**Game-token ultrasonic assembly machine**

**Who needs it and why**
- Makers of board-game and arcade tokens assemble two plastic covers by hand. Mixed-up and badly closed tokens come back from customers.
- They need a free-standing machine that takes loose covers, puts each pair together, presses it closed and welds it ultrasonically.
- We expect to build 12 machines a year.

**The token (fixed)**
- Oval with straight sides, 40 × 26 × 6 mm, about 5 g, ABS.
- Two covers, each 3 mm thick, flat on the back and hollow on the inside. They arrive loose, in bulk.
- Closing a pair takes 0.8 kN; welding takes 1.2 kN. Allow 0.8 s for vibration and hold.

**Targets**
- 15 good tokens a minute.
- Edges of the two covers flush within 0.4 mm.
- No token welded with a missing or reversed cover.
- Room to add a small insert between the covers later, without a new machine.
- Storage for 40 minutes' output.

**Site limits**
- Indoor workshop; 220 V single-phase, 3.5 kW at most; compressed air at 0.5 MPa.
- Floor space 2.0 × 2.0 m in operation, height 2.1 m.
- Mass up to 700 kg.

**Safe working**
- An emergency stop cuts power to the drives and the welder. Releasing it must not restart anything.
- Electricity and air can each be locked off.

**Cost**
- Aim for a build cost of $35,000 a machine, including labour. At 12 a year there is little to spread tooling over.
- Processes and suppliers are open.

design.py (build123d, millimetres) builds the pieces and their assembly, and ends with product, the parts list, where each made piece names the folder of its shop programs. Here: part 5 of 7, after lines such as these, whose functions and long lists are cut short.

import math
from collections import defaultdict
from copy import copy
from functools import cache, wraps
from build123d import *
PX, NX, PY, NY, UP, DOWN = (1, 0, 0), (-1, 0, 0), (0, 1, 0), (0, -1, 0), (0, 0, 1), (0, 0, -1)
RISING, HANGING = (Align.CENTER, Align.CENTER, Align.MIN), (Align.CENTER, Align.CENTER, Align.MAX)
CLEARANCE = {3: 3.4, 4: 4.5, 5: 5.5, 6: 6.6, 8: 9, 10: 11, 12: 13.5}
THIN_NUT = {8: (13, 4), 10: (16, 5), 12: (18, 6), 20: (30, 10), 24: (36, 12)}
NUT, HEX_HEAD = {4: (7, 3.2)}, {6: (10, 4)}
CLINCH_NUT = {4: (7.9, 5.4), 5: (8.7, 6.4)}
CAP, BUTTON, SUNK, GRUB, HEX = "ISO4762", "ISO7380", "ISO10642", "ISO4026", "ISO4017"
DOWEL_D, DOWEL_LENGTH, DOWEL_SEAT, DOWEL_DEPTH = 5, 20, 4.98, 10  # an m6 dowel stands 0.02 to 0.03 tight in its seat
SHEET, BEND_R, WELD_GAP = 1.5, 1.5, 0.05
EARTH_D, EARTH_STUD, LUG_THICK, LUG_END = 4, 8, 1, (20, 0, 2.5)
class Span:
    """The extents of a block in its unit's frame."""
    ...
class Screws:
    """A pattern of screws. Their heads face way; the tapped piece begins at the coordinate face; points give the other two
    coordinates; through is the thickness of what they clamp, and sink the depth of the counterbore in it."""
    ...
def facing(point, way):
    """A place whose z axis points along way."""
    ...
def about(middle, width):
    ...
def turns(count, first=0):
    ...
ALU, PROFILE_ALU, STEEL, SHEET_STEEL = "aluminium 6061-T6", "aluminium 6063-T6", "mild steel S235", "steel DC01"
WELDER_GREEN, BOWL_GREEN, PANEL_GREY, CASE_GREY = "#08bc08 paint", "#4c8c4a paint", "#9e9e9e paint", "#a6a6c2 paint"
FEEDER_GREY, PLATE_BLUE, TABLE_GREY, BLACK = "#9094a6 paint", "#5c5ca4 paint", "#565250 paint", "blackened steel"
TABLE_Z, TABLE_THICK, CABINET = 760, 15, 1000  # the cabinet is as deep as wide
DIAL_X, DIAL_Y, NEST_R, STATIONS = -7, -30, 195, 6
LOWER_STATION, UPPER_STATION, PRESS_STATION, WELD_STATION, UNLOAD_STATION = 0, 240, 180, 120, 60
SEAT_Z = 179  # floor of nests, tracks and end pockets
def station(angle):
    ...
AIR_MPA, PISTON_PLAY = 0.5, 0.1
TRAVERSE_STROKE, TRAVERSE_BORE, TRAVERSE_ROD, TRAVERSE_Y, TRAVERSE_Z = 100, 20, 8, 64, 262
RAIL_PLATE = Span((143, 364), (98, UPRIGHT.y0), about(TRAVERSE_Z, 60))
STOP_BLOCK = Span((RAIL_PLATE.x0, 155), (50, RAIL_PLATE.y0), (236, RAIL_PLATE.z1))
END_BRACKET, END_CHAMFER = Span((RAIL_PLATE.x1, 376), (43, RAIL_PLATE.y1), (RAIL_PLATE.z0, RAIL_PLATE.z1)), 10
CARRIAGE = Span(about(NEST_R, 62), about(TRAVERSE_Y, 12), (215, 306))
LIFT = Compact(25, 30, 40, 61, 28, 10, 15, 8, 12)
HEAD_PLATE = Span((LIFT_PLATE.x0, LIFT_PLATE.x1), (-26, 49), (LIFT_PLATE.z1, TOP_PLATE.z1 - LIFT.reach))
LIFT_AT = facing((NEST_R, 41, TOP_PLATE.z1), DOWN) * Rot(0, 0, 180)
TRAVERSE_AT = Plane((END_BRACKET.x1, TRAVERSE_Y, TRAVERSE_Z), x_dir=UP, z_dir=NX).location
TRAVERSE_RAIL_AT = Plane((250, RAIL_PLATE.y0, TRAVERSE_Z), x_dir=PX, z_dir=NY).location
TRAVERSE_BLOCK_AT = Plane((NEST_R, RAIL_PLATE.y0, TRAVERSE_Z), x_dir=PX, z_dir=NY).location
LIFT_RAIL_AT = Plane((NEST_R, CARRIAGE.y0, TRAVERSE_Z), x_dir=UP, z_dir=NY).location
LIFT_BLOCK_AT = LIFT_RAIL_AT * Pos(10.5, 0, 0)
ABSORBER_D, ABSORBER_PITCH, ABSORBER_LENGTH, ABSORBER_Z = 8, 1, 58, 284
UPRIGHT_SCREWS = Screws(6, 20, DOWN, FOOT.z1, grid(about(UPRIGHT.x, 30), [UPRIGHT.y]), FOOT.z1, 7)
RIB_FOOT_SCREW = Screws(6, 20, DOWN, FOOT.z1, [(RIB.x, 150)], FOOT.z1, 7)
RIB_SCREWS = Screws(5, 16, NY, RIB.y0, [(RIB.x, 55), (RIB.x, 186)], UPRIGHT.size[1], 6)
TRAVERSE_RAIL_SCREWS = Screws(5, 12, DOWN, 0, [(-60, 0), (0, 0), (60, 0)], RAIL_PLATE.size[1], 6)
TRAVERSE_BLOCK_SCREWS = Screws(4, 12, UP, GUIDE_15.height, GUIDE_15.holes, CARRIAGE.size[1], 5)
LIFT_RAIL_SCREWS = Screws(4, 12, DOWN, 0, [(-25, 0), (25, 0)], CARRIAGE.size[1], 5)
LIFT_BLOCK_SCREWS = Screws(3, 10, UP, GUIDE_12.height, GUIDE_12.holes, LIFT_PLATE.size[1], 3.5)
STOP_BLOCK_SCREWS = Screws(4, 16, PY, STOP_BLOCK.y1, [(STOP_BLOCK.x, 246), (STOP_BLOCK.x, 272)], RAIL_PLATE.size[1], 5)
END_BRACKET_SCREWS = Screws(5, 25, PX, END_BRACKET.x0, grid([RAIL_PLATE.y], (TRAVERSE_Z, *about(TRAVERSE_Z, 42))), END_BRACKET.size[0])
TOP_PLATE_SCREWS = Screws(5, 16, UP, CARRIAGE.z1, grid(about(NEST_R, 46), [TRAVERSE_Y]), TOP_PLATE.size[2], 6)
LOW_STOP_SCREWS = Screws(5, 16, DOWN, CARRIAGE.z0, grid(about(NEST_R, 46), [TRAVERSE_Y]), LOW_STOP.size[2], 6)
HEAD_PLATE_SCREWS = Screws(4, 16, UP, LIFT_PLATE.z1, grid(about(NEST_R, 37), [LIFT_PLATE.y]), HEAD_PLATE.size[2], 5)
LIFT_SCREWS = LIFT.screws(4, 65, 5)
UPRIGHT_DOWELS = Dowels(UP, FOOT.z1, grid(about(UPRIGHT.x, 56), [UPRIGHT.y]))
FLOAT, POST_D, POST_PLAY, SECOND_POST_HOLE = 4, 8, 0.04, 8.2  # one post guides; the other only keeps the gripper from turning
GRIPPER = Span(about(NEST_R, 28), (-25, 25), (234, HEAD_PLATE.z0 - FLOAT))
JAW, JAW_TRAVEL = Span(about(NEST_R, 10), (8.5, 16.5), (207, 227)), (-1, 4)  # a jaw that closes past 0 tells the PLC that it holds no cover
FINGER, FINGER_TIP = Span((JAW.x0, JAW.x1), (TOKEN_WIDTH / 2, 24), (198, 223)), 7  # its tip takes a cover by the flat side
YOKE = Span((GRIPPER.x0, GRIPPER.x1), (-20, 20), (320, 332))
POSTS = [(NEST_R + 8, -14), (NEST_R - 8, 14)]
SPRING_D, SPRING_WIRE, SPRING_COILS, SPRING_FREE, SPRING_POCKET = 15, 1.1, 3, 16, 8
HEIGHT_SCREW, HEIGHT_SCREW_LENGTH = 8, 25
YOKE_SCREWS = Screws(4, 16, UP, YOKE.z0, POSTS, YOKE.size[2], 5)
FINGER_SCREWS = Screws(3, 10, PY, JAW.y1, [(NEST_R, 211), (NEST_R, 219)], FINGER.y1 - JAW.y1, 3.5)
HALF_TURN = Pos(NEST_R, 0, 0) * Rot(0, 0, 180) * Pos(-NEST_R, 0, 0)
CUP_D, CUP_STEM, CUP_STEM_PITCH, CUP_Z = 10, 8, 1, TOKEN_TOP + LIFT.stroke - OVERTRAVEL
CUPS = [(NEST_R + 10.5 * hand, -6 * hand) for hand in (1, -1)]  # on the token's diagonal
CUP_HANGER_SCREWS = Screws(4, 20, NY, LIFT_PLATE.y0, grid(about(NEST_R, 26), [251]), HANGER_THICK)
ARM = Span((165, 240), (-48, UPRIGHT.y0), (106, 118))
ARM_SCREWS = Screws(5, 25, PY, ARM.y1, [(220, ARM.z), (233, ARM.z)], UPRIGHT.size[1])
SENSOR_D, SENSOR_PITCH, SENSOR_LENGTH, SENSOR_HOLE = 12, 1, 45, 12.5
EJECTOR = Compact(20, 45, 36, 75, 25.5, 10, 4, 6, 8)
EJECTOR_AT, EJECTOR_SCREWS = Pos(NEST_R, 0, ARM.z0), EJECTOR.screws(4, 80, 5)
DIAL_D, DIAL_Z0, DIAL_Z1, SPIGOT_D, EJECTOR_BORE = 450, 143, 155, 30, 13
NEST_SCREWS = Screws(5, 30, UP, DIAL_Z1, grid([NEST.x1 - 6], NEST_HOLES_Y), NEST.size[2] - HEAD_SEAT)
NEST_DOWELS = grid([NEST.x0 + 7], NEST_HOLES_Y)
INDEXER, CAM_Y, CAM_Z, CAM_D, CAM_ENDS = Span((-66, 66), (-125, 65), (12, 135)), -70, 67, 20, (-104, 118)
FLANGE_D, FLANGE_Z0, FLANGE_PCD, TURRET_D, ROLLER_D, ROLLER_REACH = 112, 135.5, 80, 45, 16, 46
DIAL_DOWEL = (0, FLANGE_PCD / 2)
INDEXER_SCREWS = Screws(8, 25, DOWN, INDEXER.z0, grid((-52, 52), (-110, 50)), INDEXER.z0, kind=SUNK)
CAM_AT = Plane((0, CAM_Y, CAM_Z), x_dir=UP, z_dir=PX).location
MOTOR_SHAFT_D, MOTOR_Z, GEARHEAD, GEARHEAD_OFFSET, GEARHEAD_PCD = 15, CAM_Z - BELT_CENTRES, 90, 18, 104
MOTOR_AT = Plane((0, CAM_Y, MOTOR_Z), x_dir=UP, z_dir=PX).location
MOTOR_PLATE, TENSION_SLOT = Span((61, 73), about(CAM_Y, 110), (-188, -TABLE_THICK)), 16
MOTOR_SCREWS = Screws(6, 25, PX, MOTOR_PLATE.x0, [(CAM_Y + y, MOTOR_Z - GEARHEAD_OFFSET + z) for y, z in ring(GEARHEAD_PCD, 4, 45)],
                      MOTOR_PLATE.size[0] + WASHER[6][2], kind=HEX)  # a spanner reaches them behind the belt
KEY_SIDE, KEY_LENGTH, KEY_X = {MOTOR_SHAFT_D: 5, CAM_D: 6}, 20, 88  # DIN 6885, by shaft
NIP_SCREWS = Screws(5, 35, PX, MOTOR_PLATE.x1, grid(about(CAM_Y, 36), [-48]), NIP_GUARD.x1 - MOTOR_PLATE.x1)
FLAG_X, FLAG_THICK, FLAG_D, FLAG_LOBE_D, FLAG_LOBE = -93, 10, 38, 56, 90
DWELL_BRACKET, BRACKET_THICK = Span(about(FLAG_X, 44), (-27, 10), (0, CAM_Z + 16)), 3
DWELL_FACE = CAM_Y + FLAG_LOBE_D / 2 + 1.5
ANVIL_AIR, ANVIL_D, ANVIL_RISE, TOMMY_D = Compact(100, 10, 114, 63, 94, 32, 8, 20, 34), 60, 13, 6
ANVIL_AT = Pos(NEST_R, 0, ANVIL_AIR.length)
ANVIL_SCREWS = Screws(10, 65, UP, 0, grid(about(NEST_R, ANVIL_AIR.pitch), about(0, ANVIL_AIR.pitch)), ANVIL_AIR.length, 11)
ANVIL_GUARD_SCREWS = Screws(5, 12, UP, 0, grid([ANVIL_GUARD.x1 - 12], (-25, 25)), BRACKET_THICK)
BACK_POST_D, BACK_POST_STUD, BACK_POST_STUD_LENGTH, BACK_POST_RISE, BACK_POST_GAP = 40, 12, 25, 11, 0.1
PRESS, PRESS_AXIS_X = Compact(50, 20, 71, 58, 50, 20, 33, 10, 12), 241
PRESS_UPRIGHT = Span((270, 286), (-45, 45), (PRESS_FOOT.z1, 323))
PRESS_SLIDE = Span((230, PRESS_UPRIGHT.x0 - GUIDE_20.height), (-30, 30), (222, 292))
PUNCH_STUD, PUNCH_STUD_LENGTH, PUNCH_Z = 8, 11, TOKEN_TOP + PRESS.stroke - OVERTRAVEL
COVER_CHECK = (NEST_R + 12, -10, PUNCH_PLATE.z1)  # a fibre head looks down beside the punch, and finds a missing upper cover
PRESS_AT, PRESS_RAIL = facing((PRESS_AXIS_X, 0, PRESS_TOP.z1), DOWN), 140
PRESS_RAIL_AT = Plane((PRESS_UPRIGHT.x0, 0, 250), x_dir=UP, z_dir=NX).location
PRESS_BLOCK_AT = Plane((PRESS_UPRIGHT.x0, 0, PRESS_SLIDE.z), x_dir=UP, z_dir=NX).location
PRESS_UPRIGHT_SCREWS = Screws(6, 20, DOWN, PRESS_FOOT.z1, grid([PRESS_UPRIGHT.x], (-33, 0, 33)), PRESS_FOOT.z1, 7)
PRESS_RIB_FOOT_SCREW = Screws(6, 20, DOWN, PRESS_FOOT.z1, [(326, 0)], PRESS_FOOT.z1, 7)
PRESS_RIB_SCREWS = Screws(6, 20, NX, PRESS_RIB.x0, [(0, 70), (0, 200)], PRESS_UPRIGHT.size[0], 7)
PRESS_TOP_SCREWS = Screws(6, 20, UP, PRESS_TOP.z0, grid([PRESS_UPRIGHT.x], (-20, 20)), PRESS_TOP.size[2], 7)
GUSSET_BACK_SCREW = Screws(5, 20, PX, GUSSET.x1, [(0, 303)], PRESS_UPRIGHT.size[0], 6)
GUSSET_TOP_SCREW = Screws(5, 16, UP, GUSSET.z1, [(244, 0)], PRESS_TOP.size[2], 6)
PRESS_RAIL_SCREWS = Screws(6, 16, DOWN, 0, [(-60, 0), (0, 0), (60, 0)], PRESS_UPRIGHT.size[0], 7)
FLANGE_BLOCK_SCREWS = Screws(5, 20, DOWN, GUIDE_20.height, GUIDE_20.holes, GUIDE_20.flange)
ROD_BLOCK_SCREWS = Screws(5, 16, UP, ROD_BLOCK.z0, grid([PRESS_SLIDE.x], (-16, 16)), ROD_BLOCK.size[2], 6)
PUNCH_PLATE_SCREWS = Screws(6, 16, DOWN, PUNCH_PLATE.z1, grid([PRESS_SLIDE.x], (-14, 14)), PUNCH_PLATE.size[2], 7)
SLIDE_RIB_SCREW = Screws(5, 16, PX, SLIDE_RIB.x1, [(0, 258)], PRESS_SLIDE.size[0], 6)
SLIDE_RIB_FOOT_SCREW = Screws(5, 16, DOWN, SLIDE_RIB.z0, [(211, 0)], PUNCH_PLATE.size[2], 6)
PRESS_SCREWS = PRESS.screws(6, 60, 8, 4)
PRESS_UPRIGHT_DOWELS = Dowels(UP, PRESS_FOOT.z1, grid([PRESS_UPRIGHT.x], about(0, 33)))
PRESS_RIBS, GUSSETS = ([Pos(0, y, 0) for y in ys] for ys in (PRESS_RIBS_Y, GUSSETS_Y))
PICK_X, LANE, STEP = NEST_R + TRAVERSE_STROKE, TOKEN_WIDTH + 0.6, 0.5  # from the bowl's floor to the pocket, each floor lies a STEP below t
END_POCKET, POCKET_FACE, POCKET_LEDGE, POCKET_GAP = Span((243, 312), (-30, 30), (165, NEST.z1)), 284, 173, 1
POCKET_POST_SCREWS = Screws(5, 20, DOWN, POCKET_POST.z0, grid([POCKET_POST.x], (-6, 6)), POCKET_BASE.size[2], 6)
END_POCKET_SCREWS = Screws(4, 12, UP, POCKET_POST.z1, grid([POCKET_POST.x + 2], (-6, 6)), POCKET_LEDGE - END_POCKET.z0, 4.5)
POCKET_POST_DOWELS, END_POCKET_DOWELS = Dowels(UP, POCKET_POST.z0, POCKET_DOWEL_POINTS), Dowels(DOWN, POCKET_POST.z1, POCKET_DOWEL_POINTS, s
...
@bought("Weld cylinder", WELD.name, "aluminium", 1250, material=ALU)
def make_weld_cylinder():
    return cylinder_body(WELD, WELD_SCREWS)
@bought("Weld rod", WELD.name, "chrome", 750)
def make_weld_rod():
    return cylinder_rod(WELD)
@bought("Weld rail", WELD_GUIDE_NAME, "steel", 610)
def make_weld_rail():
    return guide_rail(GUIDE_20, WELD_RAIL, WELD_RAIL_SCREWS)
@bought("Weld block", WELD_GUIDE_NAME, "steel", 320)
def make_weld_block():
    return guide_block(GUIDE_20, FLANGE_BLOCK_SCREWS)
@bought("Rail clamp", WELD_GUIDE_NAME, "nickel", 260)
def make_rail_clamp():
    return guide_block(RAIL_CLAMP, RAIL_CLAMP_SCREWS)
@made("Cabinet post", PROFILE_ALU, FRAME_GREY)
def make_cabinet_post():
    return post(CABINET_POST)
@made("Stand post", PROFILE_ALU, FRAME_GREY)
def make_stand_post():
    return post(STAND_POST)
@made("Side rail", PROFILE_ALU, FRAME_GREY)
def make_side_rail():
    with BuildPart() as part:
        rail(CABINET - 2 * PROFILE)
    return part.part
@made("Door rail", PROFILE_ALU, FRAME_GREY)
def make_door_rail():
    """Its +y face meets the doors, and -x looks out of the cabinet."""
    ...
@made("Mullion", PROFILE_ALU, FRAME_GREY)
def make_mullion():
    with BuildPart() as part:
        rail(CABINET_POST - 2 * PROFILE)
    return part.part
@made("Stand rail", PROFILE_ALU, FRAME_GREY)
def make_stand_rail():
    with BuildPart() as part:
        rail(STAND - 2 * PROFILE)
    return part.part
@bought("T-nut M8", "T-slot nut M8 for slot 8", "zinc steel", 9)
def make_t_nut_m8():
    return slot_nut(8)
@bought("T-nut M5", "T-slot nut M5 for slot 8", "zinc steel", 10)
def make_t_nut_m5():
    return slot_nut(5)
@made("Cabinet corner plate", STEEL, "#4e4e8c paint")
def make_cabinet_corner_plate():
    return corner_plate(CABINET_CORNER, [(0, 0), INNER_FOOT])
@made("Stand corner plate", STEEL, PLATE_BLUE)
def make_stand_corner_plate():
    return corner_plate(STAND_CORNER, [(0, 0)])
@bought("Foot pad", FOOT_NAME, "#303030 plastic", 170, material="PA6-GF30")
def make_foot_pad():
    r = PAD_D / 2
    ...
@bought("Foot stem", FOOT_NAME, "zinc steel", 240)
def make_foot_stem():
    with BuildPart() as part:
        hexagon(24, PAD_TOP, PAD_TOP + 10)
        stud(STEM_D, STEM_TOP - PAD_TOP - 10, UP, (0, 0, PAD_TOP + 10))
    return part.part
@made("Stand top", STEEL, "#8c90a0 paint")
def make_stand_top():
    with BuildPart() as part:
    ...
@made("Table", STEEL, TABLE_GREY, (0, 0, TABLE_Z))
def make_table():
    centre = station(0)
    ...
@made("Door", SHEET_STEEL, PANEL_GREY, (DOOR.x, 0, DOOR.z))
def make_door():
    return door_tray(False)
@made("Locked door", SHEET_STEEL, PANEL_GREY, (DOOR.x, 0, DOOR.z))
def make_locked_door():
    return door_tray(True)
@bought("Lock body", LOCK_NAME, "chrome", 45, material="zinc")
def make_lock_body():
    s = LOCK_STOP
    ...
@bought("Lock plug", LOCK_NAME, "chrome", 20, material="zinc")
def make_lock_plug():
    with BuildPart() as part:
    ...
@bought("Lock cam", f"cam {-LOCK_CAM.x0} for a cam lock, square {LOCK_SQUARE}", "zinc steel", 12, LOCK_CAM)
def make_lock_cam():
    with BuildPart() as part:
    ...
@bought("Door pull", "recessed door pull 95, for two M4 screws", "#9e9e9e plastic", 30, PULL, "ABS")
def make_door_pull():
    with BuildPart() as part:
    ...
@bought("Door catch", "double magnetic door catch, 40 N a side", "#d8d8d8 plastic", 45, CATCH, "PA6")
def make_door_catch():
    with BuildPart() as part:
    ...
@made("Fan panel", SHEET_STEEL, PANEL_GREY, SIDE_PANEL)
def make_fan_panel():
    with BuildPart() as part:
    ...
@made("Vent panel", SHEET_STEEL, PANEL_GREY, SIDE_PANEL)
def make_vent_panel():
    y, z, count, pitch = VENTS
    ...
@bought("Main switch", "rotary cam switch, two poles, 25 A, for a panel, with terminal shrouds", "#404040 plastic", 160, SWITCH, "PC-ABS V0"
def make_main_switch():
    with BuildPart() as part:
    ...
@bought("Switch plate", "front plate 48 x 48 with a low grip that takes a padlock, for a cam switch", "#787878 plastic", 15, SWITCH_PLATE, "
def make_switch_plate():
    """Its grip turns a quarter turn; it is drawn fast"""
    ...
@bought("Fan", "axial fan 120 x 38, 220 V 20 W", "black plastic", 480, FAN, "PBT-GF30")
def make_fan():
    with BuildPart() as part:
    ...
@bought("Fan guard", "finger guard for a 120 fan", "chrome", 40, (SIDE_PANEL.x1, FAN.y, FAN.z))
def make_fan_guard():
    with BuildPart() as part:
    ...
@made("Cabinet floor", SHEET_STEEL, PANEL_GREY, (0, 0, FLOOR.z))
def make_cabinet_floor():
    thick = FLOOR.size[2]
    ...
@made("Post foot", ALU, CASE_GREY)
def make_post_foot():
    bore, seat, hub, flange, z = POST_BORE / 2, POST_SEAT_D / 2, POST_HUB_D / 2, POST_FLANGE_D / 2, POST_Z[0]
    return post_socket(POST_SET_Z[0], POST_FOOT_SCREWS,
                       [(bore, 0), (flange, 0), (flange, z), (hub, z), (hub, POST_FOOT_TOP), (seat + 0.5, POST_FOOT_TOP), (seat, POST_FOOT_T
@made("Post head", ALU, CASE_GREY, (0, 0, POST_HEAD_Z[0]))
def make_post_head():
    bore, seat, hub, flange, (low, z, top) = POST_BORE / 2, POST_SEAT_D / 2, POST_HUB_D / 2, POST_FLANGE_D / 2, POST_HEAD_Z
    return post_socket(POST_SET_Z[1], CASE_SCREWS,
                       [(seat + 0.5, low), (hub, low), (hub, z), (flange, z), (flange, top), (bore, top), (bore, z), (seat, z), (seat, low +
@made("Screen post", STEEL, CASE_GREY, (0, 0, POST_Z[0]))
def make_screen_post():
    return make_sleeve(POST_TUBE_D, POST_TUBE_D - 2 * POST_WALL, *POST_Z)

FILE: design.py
@made("Case spacer", STEEL, BLACK, (0, 0, POST_HEAD_Z[2]))
def make_case_spacer():
    with BuildPart() as part:
        Cylinder(POST_FLANGE_D / 2, CASE.z0 - POST_HEAD_Z[2], align=RISING)
        Hole(POST_BORE / 2)
        clear(CASE_SCREWS)
    return part.part


@made("Screen case", SHEET_STEEL, CASE_GREY, (0, CASE.y0, CASE.z))
def make_screen_case():
    with BuildPart() as part:
        tray(CASE.size[0], CASE.size[2], CASE.size[1])
        with BuildSketch(Plane.XZ):
            with Locations((SCREEN.x, 0)):
                RectangleRounded(*SCREEN_CUT, 1)
            with Locations((BUTTON_X, 0)), GridLocations(0, BUTTON_STEP, 1, 3):
                Circle(BUTTON_BARREL / 2 + 0.25)
        extrude(amount=2 * SHEET, both=True, mode=Mode.SUBTRACT)
        drill(POST_BORE, SHEET, DOWN, (0, 0, CASE.z0))
        clear(SCREEN_SCREWS, *CASE_BACK_SCREWS)
        clear(CASE_SCREWS, d=CLINCH_NUT[CASE_SCREWS.d][1])
    return part.part


@made("Screen case back", SHEET_STEEL, CASE_GREY, CASE)
def make_screen_case_back():
    y, z = CASE.size[1] / 2 - SHEET / 2, CASE.size[2] / 2 - 1.5 * SHEET
    with BuildPart() as part:
        folded(Plane.YZ, [(y - CASE_LIP, -z), (y, -z), (y, z), (y - CASE_LIP, z)], CASE.size[0] - 2 * SHEET - 1)
        clear(*CASE_BACK_SCREWS, d=CLINCH_NUT[4][1])
    return part.part


@bought("Touchscreen", "7-inch touchscreen panel with M4 brass inserts, 24 V 6 W, RS-485", "#88849a plastic", 800, SCREEN, "ABS")
def make_touchscreen():
    with BuildPart() as part:
        Box(*SCREEN.size)
        fillet(part.edges().filter_by(Axis.Y), 2)
        block(Span(about(SCREEN.x, SCREEN_CUT[0] - 2), (SCREEN.y1, SCREEN.y1 + SCREEN_BODY), about(SCREEN.z, SCREEN_CUT[1] - 2)))
        tap(SCREEN_SCREWS)
    return part.part


@bought("Start button", "lit push button 22 mm, 24 V, two make contacts, flush", "#c4c8dc plastic", 30, material="PC")
def make_start_button():
    return panel_device(BUTTON_BARREL, BUTTON_BARREL + 3, 40)


@bought("Stop button", "push button 22 mm, break contact, flush", "#c4c8dc plastic", 30, material="PC")
def make_stop_button():
    return panel_device(BUTTON_BARREL, BUTTON_BARREL + 3, 40)


@bought("Emergency stop", "latching emergency stop switch 22 mm, two break contacts", "#c4c8dc plastic", 40, material="PC")
def make_emergency_stop():
    return panel_device(BUTTON_BARREL, BUTTON_BARREL + 3, 40, 6)


# Controls
@made("Backplate", "galvanised steel DX51D", "zinc steel", (BACKPLATE.x, 0, 0))
def make_backplate():
    b, thick = BACKPLATE, BACKPLATE.size[1]
    with BuildPart() as part:
        folded(Plane.YZ, [(b.y1 - BACKPLATE_FOOT, b.z0 + thick / 2), (b.y, b.z0 + thick / 2), (b.y, b.z1)], b.size[0], thick, thick + 1)
        tap(BACKPLATE_SCREWS, BACKPLATE_EARTH, STAY_SCREWS.moved(*STAYS), DIVIDER_SCREWS, DUCT_SCREWS.moved(*DUCTS), RISER_SCREWS, *map(din_screws, DIN_RAILS))
        tap(*(device_screws(name, *at) for name, places in LUGGED.items() for at in places))
        thread(BOARD_SCREWS.d, thick, PY, *((BOARD_PLACE * f * Pos(0, 0, -BOARD_STANDOFF)).position for f in BOARD_SCREWS.faces))
    return part.part


@made("Backplate stay", "galvanised steel DX51D", "zinc steel")
def make_backplate_stay():
    y, z = STAY.y0 + STAY_THICK / 2, STAY.z1 - STAY_THICK / 2
    with BuildPart() as part:
        folded(Plane.YZ, [(y, STAY.z0), (y, z), (STAY.y1, z)], STAY.size[0], STAY_THICK, STAY_THICK + 1)
        clear(STAY_SCREWS, d=STAY_HOLE)
        tap(STAY_TOP_SCREW)
    return part.part


@made("Divider", "galvanised steel DX51D", "zinc steel")
def make_divider():
    """A tray that stands on the floor, against the backplate. Its face looks toward the tote."""
    inward = DIVIDER_AT.inverse()
    window = (inward * Pos(DIVIDER_WINDOW.centre)).position
    with BuildPart() as part:
        tray(DIVIDER.size[1], DIVIDER.size[2], DIVIDER.size[0])
        with BuildSketch(Plane.XZ), Locations((window.X, window.Z)):
            RectangleRounded(*DIVIDER_WINDOW.size[1:], WINDOW_R)
        extrude(amount=2 * SHEET, both=True, mode=Mode.SUBTRACT)
        clear(DIVIDER_SCREWS.moved(inward))
        drill(CLEARANCE[DIVIDER_FOOT_SCREWS.d], SHEET, DOWN, *(f.position for f in DIVIDER_FOOT_SCREWS.moved(inward).faces))
        drill(EARTH_D, SHEET, PY, (inward * DIVIDER_EARTH).position)
    return part.part


@bought("Window edge", f"rubber grommet for an opening of {DIVIDER_WINDOW.size[1]} x {DIVIDER_WINDOW.size[2]}", "black rubber", 6, DIVIDER_WINDOW, "rubber NBR")
def make_window_edge():
    _, width, height = DIVIDER_WINDOW.size
    with BuildPart() as part:
        for x, thick, grown, mode in ((-SHEET / 2 - 2, 2, 0.7, Mode.ADD), (-SHEET / 2, SHEET, 0, Mode.ADD), (SHEET / 2, 2, 2, Mode.ADD), (-5, 10, -2, Mode.SUBTRACT)):
            with BuildSketch(Plane.YZ.offset(x)):
                RectangleRounded(width + 2 * grown, height + 2 * grown, WINDOW_R + grown)
            extrude(amount=thick, mode=mode)
    return part.part


def duct(span, screws, along, openings):
    """A channel on the backplate, open at its ends; its snap-on lid is left out"""
    wall = [0 if way else DUCT_WALL for way in along]
    with BuildPart() as part:
        Box(*span.size)
        block(Span((span.x0 + wall[0], span.x1 - wall[0]), (span.y0 + DUCT_WALL, span.y1), (span.z0 + wall[2], span.z1 - wall[2])), Mode.SUBTRACT)
        for opening in openings:
            block(opening, Mode.SUBTRACT)
        clear(screws)
    return part.part


@bought("Wiring duct", f"slotted wiring duct {DUCT_SIDE} x {DUCT_SIDE}, {DUCT.size[0]:g} long", "#909498 plastic", 170, DUCT, "PVC")
def make_wiring_duct():
    return duct(DUCT, DUCT_SCREWS, PX, [Span(about(x, DUCT_SLOT), (DUCT.y0 + 6, DUCT.y1), (DUCT.z0, DUCT.z1)) for x in SLOTS_X])


@bought("Riser duct", f"wiring duct {DUCT_SIDE} x {DUCT_SIDE}, {RISER.size[2]:g} long, with two openings broken out", "#909498 plastic", 170, RISER, "PVC")
def make_riser_duct():
    return duct(RISER, RISER_SCREWS, UP, [Span((RISER.x0, RISER.x), (RISER.y0 + DUCT_WALL, RISER.y1), about(at.position.Z, DUCT_SIDE - 2 * DUCT_WALL)) for at in DUCTS])


def make_din_rail(row):
    y, base, rim = BACKPLATE.y1, DIN_BASE / 2, DIN_WIDTH / 2
    outer = [(y, base), (y + DIN_HEIGHT - DIN_THICK, base), (y + DIN_HEIGHT - DIN_THICK, rim), (y + DIN_HEIGHT, rim), (y + DIN_HEIGHT, base - DIN_THICK), (y + DIN_THICK, base - DIN_THICK)]
    with BuildPart() as part:
        slab(Plane.YZ, [(u, row - v) for u, v in outer] + [(u, row + v) for u, v in outer[::-1]], DIN_RAILS[row])
        clear(din_screws(row))
    return part.part


DIN_RAIL_NAMES = {row: f"DIN rail {length:g}" for row, length in DIN_RAILS.items()}
for din_row, din_length in DIN_RAILS.items():
    bought(DIN_RAIL_NAMES[din_row], f"top-hat rail TS35, {din_length:g} long", "zinc steel", round(din_length / 3), (DUCT.x0 + din_length / 2, BACKPLATE.y1, din_row))(lambda row=din_row: make_din_rail(row))


def make_device(name):
    """Each is drawn as its outline, with its two screw lugs or the two sprung hooks of its rail clip"""
    width, depth, height = DEVICES[name][2:5]
    y = BACKPLATE.y1
    with BuildPart() as part:
        block(Span(about(0, width), (y + (0 if name in LUGGED else DIN_STANDOFF), y + depth), about(0, height)))
        chamfer(part.edges().filter_by(Axis.X).group_by(Axis.Y)[-1], min(height, depth) / 12)
        if name in LUGGED:
            block(Span(about(0, min(width, 60)), (y, y + DEVICE_FLANGE_THICK), about(0, height + 2 * DEVICE_FLANGE)))
            clear(device_screws(name))
        else:
            block(Span(about(0, width), (y, y + DIN_HEIGHT), about(0, DIN_WIDTH)), Mode.SUBTRACT)
            for hand in (1, -1):
                rim, behind = DIN_WIDTH / 2, y + DIN_HEIGHT - DIN_THICK
                for z in (rim - DIN_ARM / 2, rim + 1.5 * DIN_ARM):
                    block(Span(about(0, width), (y, y + DIN_ARM_LENGTH), about(hand * z, DIN_ARM)), Mode.SUBTRACT)
                slab(Plane.YZ, [(y + DIN_STANDOFF, hand * rim), (behind, hand * rim), (behind, hand * (rim - DIN_BARB))][::hand], width)
        if name == "Valve manifold":
            with own(*((x * 20, y + depth, 0) for x in range(-7, 8))):
                Box(1.5, depth, height, mode=Mode.SUBTRACT)
        if name.endswith("controller"):
            boss(26, 16, PY, (0, y + depth, 0))
    return part.part


for device, (sold_as, grams, *_) in DEVICES.items():
    bought(device, sold_as, "#d0d0c8 plastic", grams, (0, BACKPLATE.y1, 0), "PC-ABS V0")(lambda name=device: make_device(name))


@bought("Generator", "ultrasonic generator 15 kHz 2.6 kW, 220 V, with delay, weld and hold timers", "#c8c8c8 paint", 6500, GENERATOR)
def make_generator():
    with BuildPart() as part:
        Box(*GENERATOR.size)
        fillet(part.edges().filter_by(Axis.Y), 6)
        boss(20, 12, PY, *((GENERATOR.x + 60 * k, GENERATOR.y1, GENERATOR.z) for k in (-1, 0, 1)))
        tap(GENERATOR_SCREWS)
    return part.part


@bought("Tote", "stacking bin 240 x 190 x 180", "#3060b0 plastic", 450, TOTE, "PP")
def make_tote():
    with BuildPart() as part:
        Box(*TOTE.size)
        fillet(part.edges().filter_by(Axis.Z), 12)
        offset(amount=-2.5, openings=part.faces().sort_by(Axis.Z)[-1])
    return part.part


@made("Fuse board", "FR4", "green")
def make_fuse_board():
    with BuildPart() as part:
        Box(*BOARD, align=RISING)
        with GridLocations(*BOARD_HOLES, 2, 2):
            Hole(1.6)
    return part.part


@bought("Board spacer", f"hexagon spacer M3 x {BOARD_STANDOFF}, stud and socket", "brass", 2, material="brass C360")
def make_board_spacer():
    with BuildPart() as part:
        hexagon(5.5, -BOARD_STANDOFF, 0)
        stud(BOARD_SCREWS.d, SPACER_STUD, DOWN, (0, 0, -BOARD_STANDOFF))
        tap(Screws(BOARD_SCREWS.d, BOARD_SCREWS.length, UP, 0, [(0, 0)], BOARD[2]))
    return part.part

@bought("Earth lug", f"ring cable lug 2.5 mm2 for M{EARTH_D}", "tin", 1, material="copper")
def make_earth_lug():
    with BuildPart() as part:
        Cylinder(4.5, LUG_THICK, align=RISING)
        block(Span((0, LUG_END[0]), about(0, 4), (0, LUG_THICK)))
        boss(2 * LUG_END[2] - 0.4, 10, NX, LUG_END)
        Hole(CLEARANCE[EARTH_D] / 2)
    return part.part


@bought("Mains gland", f"cable gland M{GLAND_D}x1.5 with strain relief", "black plastic", 9, material="PA6")
def make_mains_gland():
    with BuildPart() as part:
        hexagon(20, 0, 4)
        boss(20, 22, UP, (0, 0, 0))
        stud(GLAND_D, 10, DOWN, (0, 0, 0), 1.5)
        Hole(4.6)
    return part.part


@bought("Exhaust silencer", f"exhaust silencer and oil trap, with a bulkhead port M{GLAND_D}x1.5", "black plastic", 60, material="PA6")
def make_exhaust_silencer():
    with BuildPart() as part:
        boss(36, 36, UP, (0, 0, 0))
        stud(GLAND_D, 10, DOWN, (0, 0, 0), 1.5)
        drill(EXHAUST[0], 20, DOWN, (0, 0, -10))
    return part.part


@bought("Gland nut", f"lock nut M{GLAND_D}x1.5", "black plastic", 2, material="PA6")
def make_gland_nut():
    return ring_nut(GLAND_D, 1.5, 22, 5)


@bought("Cable bush", f"threaded cable bush M{BUSH_D}x{BUSH_PITCH}", "#303030 plastic", 6, material="PA6")
def make_cable_bush():
    with BuildPart() as part:
        hexagon(BUSH_D + 2, 0, 2)
        stud(BUSH_D, TABLE_THICK - 1, DOWN, (0, 0, 0), BUSH_PITCH)
        Hole(BUSH_BORE / 2)
    return part.part


@made("Air bracket", STEEL, BLACK, (AIR_BRACKET.x, 0, 0))
def make_air_bracket():
    b, mid = AIR_BRACKET, BRACKET_THICK / 2
    with BuildPart() as part:
        folded(Plane.YZ, [(b.y1, mid), (b.y0 + mid, mid), (b.y0 + mid, b.z1)], b.size[0], BRACKET_THICK, BRACKET_THICK + 1)
        clear(AIR_BRACKET_SCREWS, AIR_SET_SCREWS)
    return part.part


@bought("Air set", "air shut-off and bleed valve for a padlock, filter-regulator and lubricator, G1/4, with a dry branch before the lubricator", "#dcdcdc plastic", 700, AIR_SET, ALU)
def make_air_set():
    a = AIR_SET
    with BuildPart() as part:
        Box(*a.size)
        fillet(part.edges().filter_by(Axis.Z), 6)
        boss(AIR_BOWL_D, 78, DOWN, *((x, a.y, a.z0) for x in AIR_BOWLS_X))
        boss(30, 36, UP, (AIR_BOWLS_X[0], a.y, a.z1))
        boss(16, 20, UP, (AIR_BOWLS_X[1], a.y, a.z1))
        boss(24, 8, UP, (SHUT_OFF_X, a.y, a.z1))
        block(Span(about(SHUT_OFF_X, 22), about(a.y, 5), (a.z1 + 8, a.z1 + 20)))
        drill(PADLOCK_HOLE, 5, PY, (SHUT_OFF_X, a.y + 2.5, a.z1 + 14))
        boss(36, 16, NY, (AIR_BOWLS_X[0] + 4, a.y0, a.z))
        drill(AIR_PORT, 8, NX, (a.x0, a.y, a.z))  # G1/4 inlet and outlet
        drill(AIR_PORT, 8, PX, (a.x1, a.y, a.z))
        drill(AIR_BORE, a.size[0], PX, (a.x1, a.y, a.z))
        drill(6, 6, UP, DRY_PORT)
        tap(AIR_SET_SCREWS)
    return part.part


# -------------------- Units and their order of assembly --------------------
# The machine is put together unit by unit. Each step notes the copy's place, its body and the way that it comes from.
PLACES, BODIES = defaultdict(list), defaultdict(list, frame=[])
JOINS, JOINTS, STOPS, COUPLES, DRIVES, SPRINGS, TOOLS = [], [], [], [], [], [], []
LUGS = {}  # the place of each earth lug, by what it earths

class Unit:
    """A group of pieces that is built aside, in its own frame, on one body unless a step names another."""

    def __init__(self, name, frame=Location(), body="frame"):
        self.name, self.frame, self.body, self.steps = name, frame, body, []

    def point(self, point):
        return [round(v, 3) for v in (self.frame * Pos(point)).position]

    def way(self, way):
        return [round(v, 6) for v in (self.frame * Pos(way)).position - self.frame.position]

    def copy(self, piece, at=Location(), body=None):
        PLACES[piece].append(self.frame * at * Pos(HOME[piece]))
        name = f"{piece}-{len(PLACES[piece])}"
        BODIES[body or self.body].append(name)
        return name

    def step(self, names, way=UP, travel=60, **words):
        self.steps.append({"put": list(names), **({"from": self.way(way), "travel": travel} if self.steps else {}), **words})

    def put(self, piece, way=UP, at=Location(), body=None, travel=60, **words):
        name = self.copy(piece, at, body)
        self.step([name], way, travel, **words)
        return name

    def put_all(self, piece, places, way=UP, body=None, travel=60):
        names = [self.copy(piece, at, body) for at in places]
        self.step(names, way, travel)
        return names

    def put_along(self, piece, places, body=None, travel=20):
        """Copies that each come along their own z axis; those that come the same way go in together."""
        ways = defaultdict(list)
        for at in places:
            ways[tuple(round(v, 6) + 0.0 for v in Plane(at).z_dir)].append(at)
        return [name for way, group in ways.items() for name in self.put_all(piece, group, way, body, travel)]

    def screw(self, *patterns, body=None):
        return [name for p in patterns for name in self.put_along(screw(p.kind, p.d, p.length), [f * Pos(0, 0, p.grip) for f in p.faces], body, p.length + 5)]

    def pin(self, piece, *patterns, driven=False):
        """Dowels, pressed into a piece. Driven ones go in from its back, when what they locate is there."""
        for p in patterns:
            way = Plane(p.faces[0]).z_dir * (-1 if driven else 1)
            pins = self.put_all(dowel(p.length), [f * Pos(0, 0, -p.seated) for f in p.faces], tuple(way), travel=p.length + 5)
            JOINS.extend([pin, piece, "press"] for pin in pins)

    def earth(self, name, pattern):
        """An earth lug under a screw of its own."""
        LUGS[name] = self.frame * pattern.faces[0]
        self.put_along("Earth lug", pattern.faces)
        self.screw(pattern)

    def earth_sheet(self, name, sheet, at, thick=SHEET):
        """An earth lug on a stud of its own, which is clinched into a sheet; at lies on the sheet's inner face."""
        LUGS[name] = self.frame * at
        stud = self.put(clinch_stud(EARTH_D, EARTH_STUD), tuple(-Plane(at).z_dir), at * Pos(0, 0, -thick), travel=15)
        JOINS.append([stud, sheet, "press"])  # clinched studs and nuts hold by the sheet that flows into their grooves
        self.put_along("Earth lug", [at], travel=10)
        self.put_along(nut(EARTH_D), [at * Pos(0, 0, LUG_THICK)], travel=10)

    def take(self, unit, way=UP, travel=100, **words):
        self.steps.append({"group": unit.name, "steps": unit.steps})
        if len(self.steps) > 1 and "path" not in words:
            words = {"from": self.way(way), "travel": travel, **words}
        self.steps.append({"put": ["@" + unit.name], **words})

    def joint(self, name, kind, on, moves, at, axis, span=None, stops=(), **words):
        JOINTS.append({"name": name, "type": kind, "on": on, "moves": moves, "at": self.point(at), "axis": self.way(axis), **({"range": list(span)} if span else {}), **words})
        STOPS.extend({"joint": name, "at": end, "between": list(pair)} for end, pair in zip(span or (), stops) if pair)


def drive(joint, by, rated, speed, peak=None, **words):
    DRIVES.append({"joint": joint, "by": list(by), "rated": rated, "peak": peak or rated, "speed": speed, **words})


def copies(piece):
    return [place * MAKERS[piece]() for place in PLACES[piece]]


def fit_cylinder(unit, name, at, way, moving, fixed=None, travel=60):
    """A cylinder goes in as one unit; gives the names of its body and its rod."""
    pair = [unit.copy(f"{name} cylinder", at, fixed), unit.copy(f"{name} rod", at, moving)]
    unit.step(pair, way, travel)
    return pair


def fit_gripper(tool, tag):
    """The gripper hangs on two posts through the head plate; a spring holds it down on its height screw."""
    lift, float_ = f"{tag} lift", f"{tag} float"
    hand = Unit(f"{tag} hand", tool.frame, float_)
    body = hand.copy("Gripper")
    sides = {f"{tag} jaw {k + 1}": at for k, at in enumerate((Location(), HALF_TURN))}
    jaws = [hand.copy("Gripper jaw", at, name) for name, at in sides.items()]
    hand.step([body, *jaws])
    for (name, at), jaw, way in zip(sides.items(), jaws, (PY, NY)):
        hand.put("Finger", way, at, name)
        hand.screw(FINGER_SCREWS.moved(at), body=name)
        hand.joint(name, "slide", float_, name, (at * Pos(JAW.centre)).position, way, JAW_TRAVEL, [(jaw, body)] * 2)
        drive(name, (body, jaw), 40, 50)
    hand.put_all("Float post", [Pos(x, y, GRIPPER.z1) for x, y in POSTS])
    spring = hand.put("Float spring", UP, Pos(NEST_R, 0, GRIPPER.z1), lift)
    tool.take(hand, DOWN, 60)
    yoke = Unit(f"{tag} yoke", tool.frame, float_)
    yoke.put("Float yoke")
    height = yoke.put(screw(GRUB, HEIGHT_SCREW, HEIGHT_SCREW_LENGTH), UP, Pos(NEST_R, 0, HEAD_PLATE.z1 + HEIGHT_SCREW_LENGTH))
    yoke.put(thin_nut(HEIGHT_SCREW), DOWN, facing((NEST_R, 0, YOKE.z0), DOWN))
    tool.take(yoke, UP, 60)
    tool.screw(YOKE_SCREWS, body=float_)
    head = f"Head plate-{len(PLACES['Head plate'])}"
    tool.joint(float_, "slide", lift, float_, (NEST_R, 0, HEAD_PLATE.z), UP, (0, FLOAT), [(height, head), (body, head)])
    SPRINGS.append({"copy": spring, "from": [float_, tool.point((NEST_R, 0, GRIPPER.z1))], "to": [lift, tool.point((NEST_R, 0, HEAD_PLATE.z0 + SPRING_POCKET))]})
    TOOLS.append({"on": body, "at": tool.point((NEST_R, 0, FINGER.z0)), "payload_kg": 0.1})


def fit_cups(tool, tag):
    lift = f"{tag} lift"
    hanger = tool.put("Cup hanger", NY, body=lift, travel=80)
    tool.screw(CUP_HANGER_SCREWS, body=lift)
    tool.put_all("Suction cup", [Pos(x, y, CUP_Z) for x, y in CUPS], DOWN, lift)
    TOOLS.append({"on": hanger, "at": tool.point((NEST_R, 0, CUP_Z)), "payload_kg": 0.1})


def manipulator_stand(tag, frame, arm):
    unit = Unit(f"{tag} upright", frame)
    upright = unit.put("Upright")
    unit.put("Upright rib", PY)
    unit.screw(RIB_SCREWS)
    unit.pin(unit.put("Manipulator foot", DOWN), UPRIGHT_DOWELS, driven=True)
    unit.screw(UPRIGHT_SCREWS, RIB_FOOT_SCREW)
    unit.take(arm, NY)
    unit.screw(ARM_SCREWS.moved(frame.inverse() * arm.frame))
    return unit, upright


def manipulator_beam(tag, frame, fit_tool):
    """A radial traverse that carries a lift and its tool; both stand over the nest, with the lift up."""
    traverse, lift = f"{tag} traverse", f"{tag} lift"
    slide = Unit(f"{tag} carriage", frame, traverse)
    slide.step([slide.copy("Traverse rail", TRAVERSE_RAIL_AT, "frame"), slide.copy("Traverse block", TRAVERSE_BLOCK_AT)])
    carriage = slide.put("Carriage", NY)
    slide.screw(TRAVERSE_BLOCK_SCREWS.moved(TRAVERSE_BLOCK_AT))
    slide.step([slide.copy("Lift rail", LIFT_RAIL_AT), slide.copy("Lift block", LIFT_BLOCK_AT, lift)], NY)
    slide.screw(LIFT_RAIL_SCREWS.moved(LIFT_RAIL_AT))
    low_stop = slide.put("Lift stop", DOWN)
    slide.screw(LOW_STOP_SCREWS)
    lift_plate = slide.put("Lift plate", NY, body=lift)
    slide.screw(LIFT_BLOCK_SCREWS.moved(LIFT_BLOCK_AT), body=lift)
    slide.put("Head plate", UP, body=lift)
    slide.screw(HEAD_PLATE_SCREWS, body=lift)
    fit_tool(slide, tag)
    slide.put("Carriage top")
    slide.screw(TOP_PLATE_SCREWS)
    lifter = fit_cylinder(slide, "Lift", LIFT_AT, UP, lift)
    slide.screw(LIFT_SCREWS.moved(LIFT_AT))

    beam = Unit(f"{tag} beam", frame)
    beam.put("Rail plate")
    beam.take(slide, NY)
    beam.screw(TRAVERSE_RAIL_SCREWS.moved(TRAVERSE_RAIL_AT))
    beam.put("Stop block", NY)
    beam.screw(STOP_BLOCK_SCREWS)
    pusher = Unit(f"{tag} pusher", frame)
    pusher.put("End bracket")
    air = fit_cylinder(pusher, "Traverse", TRAVERSE_AT, PX, traverse, travel=200)
    pusher.put("Nose nut", NX, facing((END_BRACKET.x0, TRAVERSE_Y, TRAVERSE_Z), NX), travel=180)
    pusher.put(thin_nut(TRAVERSE_ROD), NX, facing((CARRIAGE.x1, TRAVERSE_Y, TRAVERSE_Z), PX), traverse)
    beam.take(pusher, PX, 200)
    beam.screw(END_BRACKET_SCREWS)
    absorbers = []
    for tip, face, way in ((CARRIAGE.x0, STOP_BLOCK.x0, NX), (CARRIAGE.x1 + TRAVERSE_STROKE, END_BRACKET.x1, PX)):
        absorbers.append(beam.put("Shock absorber", way, facing((tip, TRAVERSE_Y, ABSORBER_Z), way), travel=70))
        beam.put(thin_nut(ABSORBER_D, ABSORBER_PITCH), way, facing((face, TRAVERSE_Y, ABSORBER_Z), way), travel=40)
    beam.joint(traverse, "slide", "frame", traverse, (NEST_R, RAIL_PLATE.y0 - 8, TRAVERSE_Z), PX, (0, TRAVERSE_STROKE), [(carriage, a) for a in absorbers])
    beam.joint(lift, "slide", traverse, lift, (NEST_R, CARRIAGE.y0 - 5, TRAVERSE_Z), DOWN, (0, LIFT.stroke), [lifter, (lift_plate, low_stop)])
    drive(traverse, air, round(AIR_MPA * math.pi * TRAVERSE_BORE**2 / 4), 300)
    drive(lift, lifter, LIFT.newtons, 150)
    return beam


def fit_barrel_sensor(unit, piece, at, way, nuts):
    """A threaded sensor clamped in its hole between two nuts; nuts: how far behind its face the plate begins and ends."""
    unit.put(piece, way, at)
    back = tuple(-v for v in way)
    unit.put(thin_nut(SENSOR_D, SENSOR_PITCH), way, at * Pos(0, 0, -nuts[0]), travel=30)
    unit.put(thin_nut(SENSOR_D, SENSOR_PITCH), back, at * Pos(0, 0, -nuts[1]) * Rot(180, 0, 0), travel=30)


def sensor_arm(tag, angle):
    unit = Unit(f"{tag} arm", station(angle))
    unit.put("Nest arm")
    fit_barrel_sensor(unit, "Nest sensor", Pos(NEST_R, 0, ARM.z1 + 12), UP, (12, 12 + ARM.size[2]))
    return unit


def ejector_arm():
    unit = Unit("ejector arm", station(UNLOAD_STATION))
    unit.put("Nest arm")
    air = fit_cylinder(unit, "Ejector", EJECTOR_AT, DOWN, "ejector")
    unit.screw(EJECTOR_SCREWS.moved(EJECTOR_AT))
    unit.put("Ejector pin", UP, EJECTOR_AT * Pos(0, 0, EJECTOR.reach), "ejector")
    unit.joint("ejector", "slide", "frame", "ejector", (NEST_R, 0, ARM.z0 - 5), UP, (0, EJECTOR.stroke), [air, air])
    drive("ejector", air, EJECTOR.newtons, 150)
    return unit


def fit_pulley(unit, piece, place, bore, body):
    y, z = place.position.Y, place.position.Z
    unit.put(f"Key {KEY_SIDE[bore]}", UP, Pos(KEY_X, y, z + bore / 2 - 0.5), body, 10)
    name = unit.put(piece, PX, Pos(PULLEY_HUB_X, y, z), body)
    length = 10 if bore == CAM_D else 12
    unit.put(screw(GRUB, 5, length), NY, facing((PULLEY_HUB_X, y - bore / 2 - length, z), NY), body, 20)
    return name


def motor_unit():
    unit = Unit("motor", station(0))
    unit.put("Motor plate")
    motor = [unit.copy("Gear motor"), unit.copy("Gear motor shaft", body="motor")]
    unit.step(motor, NX)
    unit.put_along(washer(MOTOR_SCREWS.d), [f * Pos(0, 0, MOTOR_PLATE.size[0]) for f in MOTOR_SCREWS.faces])
    unit.screw(MOTOR_SCREWS)
    fit_pulley(unit, "Motor pulley", MOTOR_AT, MOTOR_SHAFT_D, "motor")
    unit.put_along("Guard spacer", NIP_SCREWS.faces)
    unit.put("Nip guard", PX)
    unit.screw(NIP_SCREWS)
    unit.joint("motor", "hinge", "frame", "motor", (MOTOR_PLATE.x0 - 5, CAM_Y, MOTOR_Z), PX)
    drive("dial", motor, 43, 90, 60, brake=True)  # 9 N m at 90 rpm, through the belt and 6:1 at 80%
    return unit


def indexer_unit():
    unit = Unit("indexer", station(0))
    housing, turret, camshaft = unit.copy("Indexer housing"), unit.copy("Indexer turret", body="dial"), unit.copy("Indexer camshaft", body="camshaft")
    inside = [unit.copy("Turret bearing", Pos(0, 0, z)) for z in TURRET_BEARINGS_Z] + [unit.copy("Camshaft bearing", CAM_AT * Pos(0, 0, x)) for x in CAM_BEARINGS_X]
    inside += [unit.copy("Turret seal", Pos(0, 0, INDEXER.z1 - SEAL - 1))] + [unit.copy("Camshaft seal", CAM_AT * Pos(0, 0, x)) for x in (INDEXER.x0 + 1, INDEXER.x1 - 1 - SEAL)]
    unit.step([housing, turret, camshaft, *inside])
    unit.put("Indexer plate", DOWN)
    unit.screw(INDEXER_SCREWS)
    wheel = fit_pulley(unit, "Camshaft pulley", CAM_AT, CAM_D, "camshaft")
    unit.put("Dwell flag", NX, CAM_AT * Pos(0, 0, FLAG_X) * Rot(0, 0, 180), "camshaft")
    unit.put(screw(GRUB, 5, 8), NY, facing((FLAG_X, CAM_Y - CAM_D / 2 - 8, CAM_Z), NY), "camshaft", 20)
    unit.joint("dial", "hinge", "frame", "dial", (0, 0, TURRET_BEARINGS_Z[1] + 10), DOWN)
    unit.joint("camshaft", "hinge", "frame", "camshaft", (CAM_BEARINGS_X[1] + 5, CAM_Y, CAM_Z), PX)
    COUPLES.append({"follows": "camshaft", "drive": "dial", "ratio": STATIONS, "between": [camshaft, turret], "unit": True})  # a step in 270 deg of the cam, then dwell; this is the mean
    COUPLES.append({"follows": "motor", "drive": "camshaft", "between": ["Motor pulley-1", wheel], "belt": "Belt-1"})
    return unit


def dwell_unit():
    unit = Unit("dwell switch", station(0))
    unit.put("Dwell bracket")
    behind = DWELL_BRACKET.y0 - DWELL_FACE
    fit_barrel_sensor(unit, "Dwell switch", facing((FLAG_X, DWELL_FACE, CAM_Z), NY), NY, (behind, behind + BRACKET_THICK))
    return unit


def dial_unit():
    unit = Unit("dial", station(0), "dial")
    dial = unit.put("Dial")
    pins = unit.put_all(dowel(), [turn * Pos(x, y, DIAL_Z1 - DOWEL_DEPTH) for turn in turns(STATIONS) for x, y in NEST_DOWELS])
    pins.append(unit.put("Diamond pin", DOWN, Pos(*DIAL_DOWEL, FLANGE_Z0 + 1)))
    JOINS.extend([pin, dial, "press"] for pin in pins)
    nests = unit.put_all("Nest", turns(STATIONS))
    unit.screw(NEST_SCREWS.moved(*turns(STATIONS)))
    for piece, angle in (("Lower cover", 300), ("Token", PRESS_STATION), ("Token", WELD_STATION)):
        work = unit.put(piece, UP, Rot(0, 0, angle) * Pos(NEST_R, 0, SEAT_Z))
        JOINS.append([work, nests[angle * STATIONS // 360], "rests"])
    return unit


def fit_anvils(machine):
    unit = Unit("anvil", station(WELD_STATION))
    air = fit_cylinder(unit, "Anvil", ANVIL_AT, UP, "anvil")
    seat = ANVIL_AT * Pos(0, 0, ANVIL_AIR.reach + ANVIL_RISE)
    unit.put(thin_nut(ANVIL_AIR.thread), UP, seat * Rot(180, 0, 0), "anvil")
    unit.put("Anvil", UP, seat, "anvil")
    unit.joint("anvil", "slide", "frame", "anvil", (NEST_R, 0, ANVIL_AIR.length - 5), UP, (0, ANVIL_AIR.stroke), [air, air])
    drive("anvil", air, ANVIL_AIR.newtons, 30)
    machine.take(unit)
    machine.screw(ANVIL_SCREWS.moved(unit.frame))
    machine.put("Anvil guard", UP, unit.frame)
    machine.screw(ANVIL_GUARD_SCREWS.moved(unit.frame))
    post = Unit("back post", station(PRESS_STATION) * Pos(NEST_R, 0, 0))
    post.put("Back post", UP, Pos(0, 0, BACK_POST_RISE))
    post.put(thin_nut(BACK_POST_STUD), DOWN)
    machine.take(post)


def chute_unit():
    unit = Unit("chute", station(0))
    JOINS.append([unit.put("Chute"), unit.put("Chute collar", UP, travel=200), "weld"])  # TIG
    return unit


def press_unit():
    frame = station(PRESS_STATION)
    slide = Unit("press slide", frame, "press")
    slide.put("Press slide")
    slide.put("Slide rib", NX)
    slide.screw(SLIDE_RIB_SCREW)
    slide.put("Punch plate", DOWN)
    slide.screw(PUNCH_PLATE_SCREWS, SLIDE_RIB_FOOT_SCREW)
    slide.put("Punch", DOWN, Pos(NEST_R, 0, PUNCH_Z))
    slide.put("Fibre head", UP, facing(COVER_CHECK, DOWN), travel=30)
    slide.put("Rod block")
    slide.screw(ROD_BLOCK_SCREWS)
    slide.step([slide.copy("Press rail", PRESS_RAIL_AT, "frame"), slide.copy("Press block", PRESS_BLOCK_AT)], PX)
    slide.screw(FLANGE_BLOCK_SCREWS.moved(PRESS_BLOCK_AT))

    unit = Unit("press", frame)
    unit.put("Press upright")
    unit.put_all("Press rib", PRESS_RIBS, PX)
    unit.screw(PRESS_RIB_SCREWS.moved(*PRESS_RIBS))
    unit.put("Fibre amplifier", NY, PRESS_RIBS[0] * PRESS_AMPLIFIER)
    unit.screw(AMPLIFIER_SCREW.moved(PRESS_RIBS[0] * PRESS_AMPLIFIER))
    unit.pin(unit.put("Press foot", DOWN), PRESS_UPRIGHT_DOWELS, driven=True)
    unit.screw(PRESS_UPRIGHT_SCREWS, PRESS_RIB_FOOT_SCREW.moved(*PRESS_RIBS))
    unit.take(slide, NX)
    unit.screw(PRESS_RAIL_SCREWS.moved(PRESS_RAIL_AT))
    unit.put_all("Press gusset", GUSSETS)
    unit.screw(GUSSET_BACK_SCREW.moved(*GUSSETS))
    unit.put("Press top")
    unit.screw(PRESS_TOP_SCREWS, GUSSET_TOP_SCREW.moved(*GUSSETS))
    air = fit_cylinder(unit, "Press", PRESS_AT, UP, "press")
    unit.screw(PRESS_SCREWS.moved(PRESS_AT))
    unit.joint("press", "slide", "frame", "press", (PRESS_UPRIGHT.x0 - 10, 0, PRESS_SLIDE.z), DOWN, (0, PRESS.stroke), [air, air])  # the empty stroke; a token stops it sooner
    drive("press", air, PRESS.newtons, 50)
    return unit


def pocket_unit(tag, angle):
    unit = Unit(f"{tag} pocket", station(angle))
    unit.put("Pocket post")
    unit.pin(unit.put("Pocket base", DOWN), POCKET_POST_DOWELS, driven=True)
    unit.screw(POCKET_POST_SCREWS)
    pocket = Unit(f"{tag} end pocket", unit.frame)
    pocket.pin(pocket.put("End pocket"), END_POCKET_DOWELS)
    pocket.put("Fibre head", DOWN, Pos(FIBRE_X, 0, END_POCKET.z0))
    unit.take(pocket)
    unit.screw(END_POCKET_SCREWS)
    unit.put("Amplifier bracket", NY)
    unit.screw(AMP_BRACKET_SCREWS)
    for at in AMPLIFIERS:
        unit.put("Fibre amplifier", NY, at)
    unit.screw(AMPLIFIER_SCREWS)
    return unit


def feeder_unit(tag, angle):
    """The magnet pulls the bar down on two leaning leaves fifty times a second, which throws the covers toward the dial.
    The track moves some tenths of a millimetre, and is listed with what stands still"""
    unit = Unit(f"{tag} linear feeder", station(angle))
    unit.put("Feeder block")
    unit.put("Feeder shim")
    unit.put("Feeder magnet")
    unit.screw(FEEDER_MAGNET_SCREWS)
    unit.earth(unit.name, FEEDER_EARTH)
    unit.put_along("Feeder leaf", FEEDER_LEAVES_AT)
    unit.screw(FEEDER_LEAF_LOW.moved(*FEEDER_LEAVES_AT))
    unit.put("Feeder bar", NY)
    unit.screw(FEEDER_LEAF_HIGH.moved(*FEEDER_LEAVES_AT))
    unit.put("Feeder weight", DOWN)
    unit.put("Feeder deck", DOWN)
    unit.screw(FEEDER_BLOCK_SCREWS)
    for at, screws, way in zip(FEEDER_COVERS, FEEDER_COVER_SCREWS, (NY, PY)):
        unit.put("Feeder cover", way, at)
        unit.screw(screws)
    x, z, _ = FEEDER_COVER_HOLES[1]
    unit.put("Grommet", PY, facing((x, FEEDER_BLOCK.y1, z), PY), travel=10)
    unit.put_along("Lead clip", LEAD_CLIP_SCREW.faces)
    unit.screw(LEAD_CLIP_SCREW)
    unit.put("Track plate")
    track = unit.put("Track")
    unit.screw(TRACK_SCREWS)
    unit.put("Fibre head", DOWN, Pos(TRACK_FULL_X, 0, TRACK.z0), travel=30)
    unit.put_all("Track strip", [Location(), TRACK_TURN])
    unit.screw(STRIP_SCREWS.moved(Location(), TRACK_TURN))
    outlet = Unit(f"{tag} outlet", unit.frame)
    JOINS.append([outlet.put("Level outlet"), outlet.put("Outlet strip", UP, OUTLET_STRIP_AT), "weld"])
    unit.take(outlet, PX, 30)
    unit.screw(OUTLET_SCREWS)
    return unit, track


def fit_feeder(machine, tag, angle):
    at = station(angle)
    machine.put("Feeder base", UP, at)
    machine.screw(FEEDER_BASE_SCREWS.moved(at))
    size = f"M{FEEDER_STUD}x{FEEDER_STUD_LENGTH}"
    rod = standard("Feeder stud", f"ROD {size}", lambda: make_sleeve(FEEDER_STUD, 0, -FEEDER_STUD_LENGTH, 0), "zinc steel")
    on_studs = lambda z: [at * Pos(x, y, z) for x, y in FEEDER_STUDS]
    machine.put_all(rod, on_studs(FEEDER_STUD_LENGTH))
    for z in (FEEDER_BASE.z1, FEEDER_DECK.z0 - THIN_NUT[FEEDER_STUD][1]):
        machine.put_all(thin_nut(FEEDER_STUD), on_studs(z), travel=80)
    feeder, track = feeder_unit(tag, angle)
    machine.take(feeder)
    machine.put_all(thin_nut(FEEDER_STUD), on_studs(FEEDER_DECK.z1), travel=30)
    JOINS.append([machine.put(f"{tag.capitalize()} cover", UP, at * Pos(PICK_X, 0, SEAT_Z), travel=10), track, "rests"])


def bowl_place(angle):
    """The middle of a bowl stand's top."""
    x, y, _ = (station(angle) * Pos(BOWL_X, BOWL_Y, 0)).position
    return Pos(x, y, BOWL_STAND)


def bowl_frame(angle):
    return bowl_place(angle) * Pos(0, 0, BOWL_Z) * Rot(0, 0, angle)


def bowl_unit(tag, angle, body):
    """A TIG-welded bowl; its seams are dressed flush where covers pass."""
    unit = Unit(f"{tag} bowl", bowl_frame(angle), body)
    floor, hub, cone = (unit.put(piece) for piece in ("Bowl floor", "Bowl hub", "Bowl cone"))
    wall = unit.put("Bowl wall", travel=120)
    spiral = unit.put("Bowl spiral", UP, Rot(0, 0, -SELECTOR_ARC[0]), travel=120)
    selector = unit.put("Selector")
    over, slope = SPIRAL_TOP[1] - SPIRAL_PITCH * WIPER_ANGLE / 360 + WIPER_GAP, math.degrees(math.atan2(SPIRAL_PITCH, 2 * math.pi * SPIRAL_R))
    wiper = unit.put("Wiper", UP, Rot(0, 0, WIPER_ANGLE - SELECTOR_ARC[0]) * Pos(0, 0, over) * Rot(-slope, 0, 0))
    (jet,) = unit.put_along("Air jet", [JET_AT])
    seams = [(hub, floor), (cone, floor), (spiral, floor), (selector, spiral), *((piece, wall) for piece in (floor, spiral, selector, wiper, jet))]
    JOINS.extend([a, b, "weld"] for a, b in seams)
    unit.put_along("Fibre grommet", [FACE_TURN * facing((BOWL_D / 2 - BOWL_WALL, 0, FACE_Z - FACE_BODY / 2), PX)], travel=10)
    eye = Unit(f"{tag} face head", unit.frame * FACE_TURN * Pos(FACE_R, 0, 0), body)
    eye.put("Face head", at=Pos(0, 0, FACE_Z))
    eye.put(nut(FIBRE_D), UP, Pos(0, 0, SELECTOR_TOP - SELECTOR_THICK - NUT[FIBRE_D][1]), travel=10)
    unit.take(eye, path=[eye.way(move) for move in ((0, 0, -12), (-60, 0, 0), (0, 0, BOWL_HEIGHT))])
    return unit
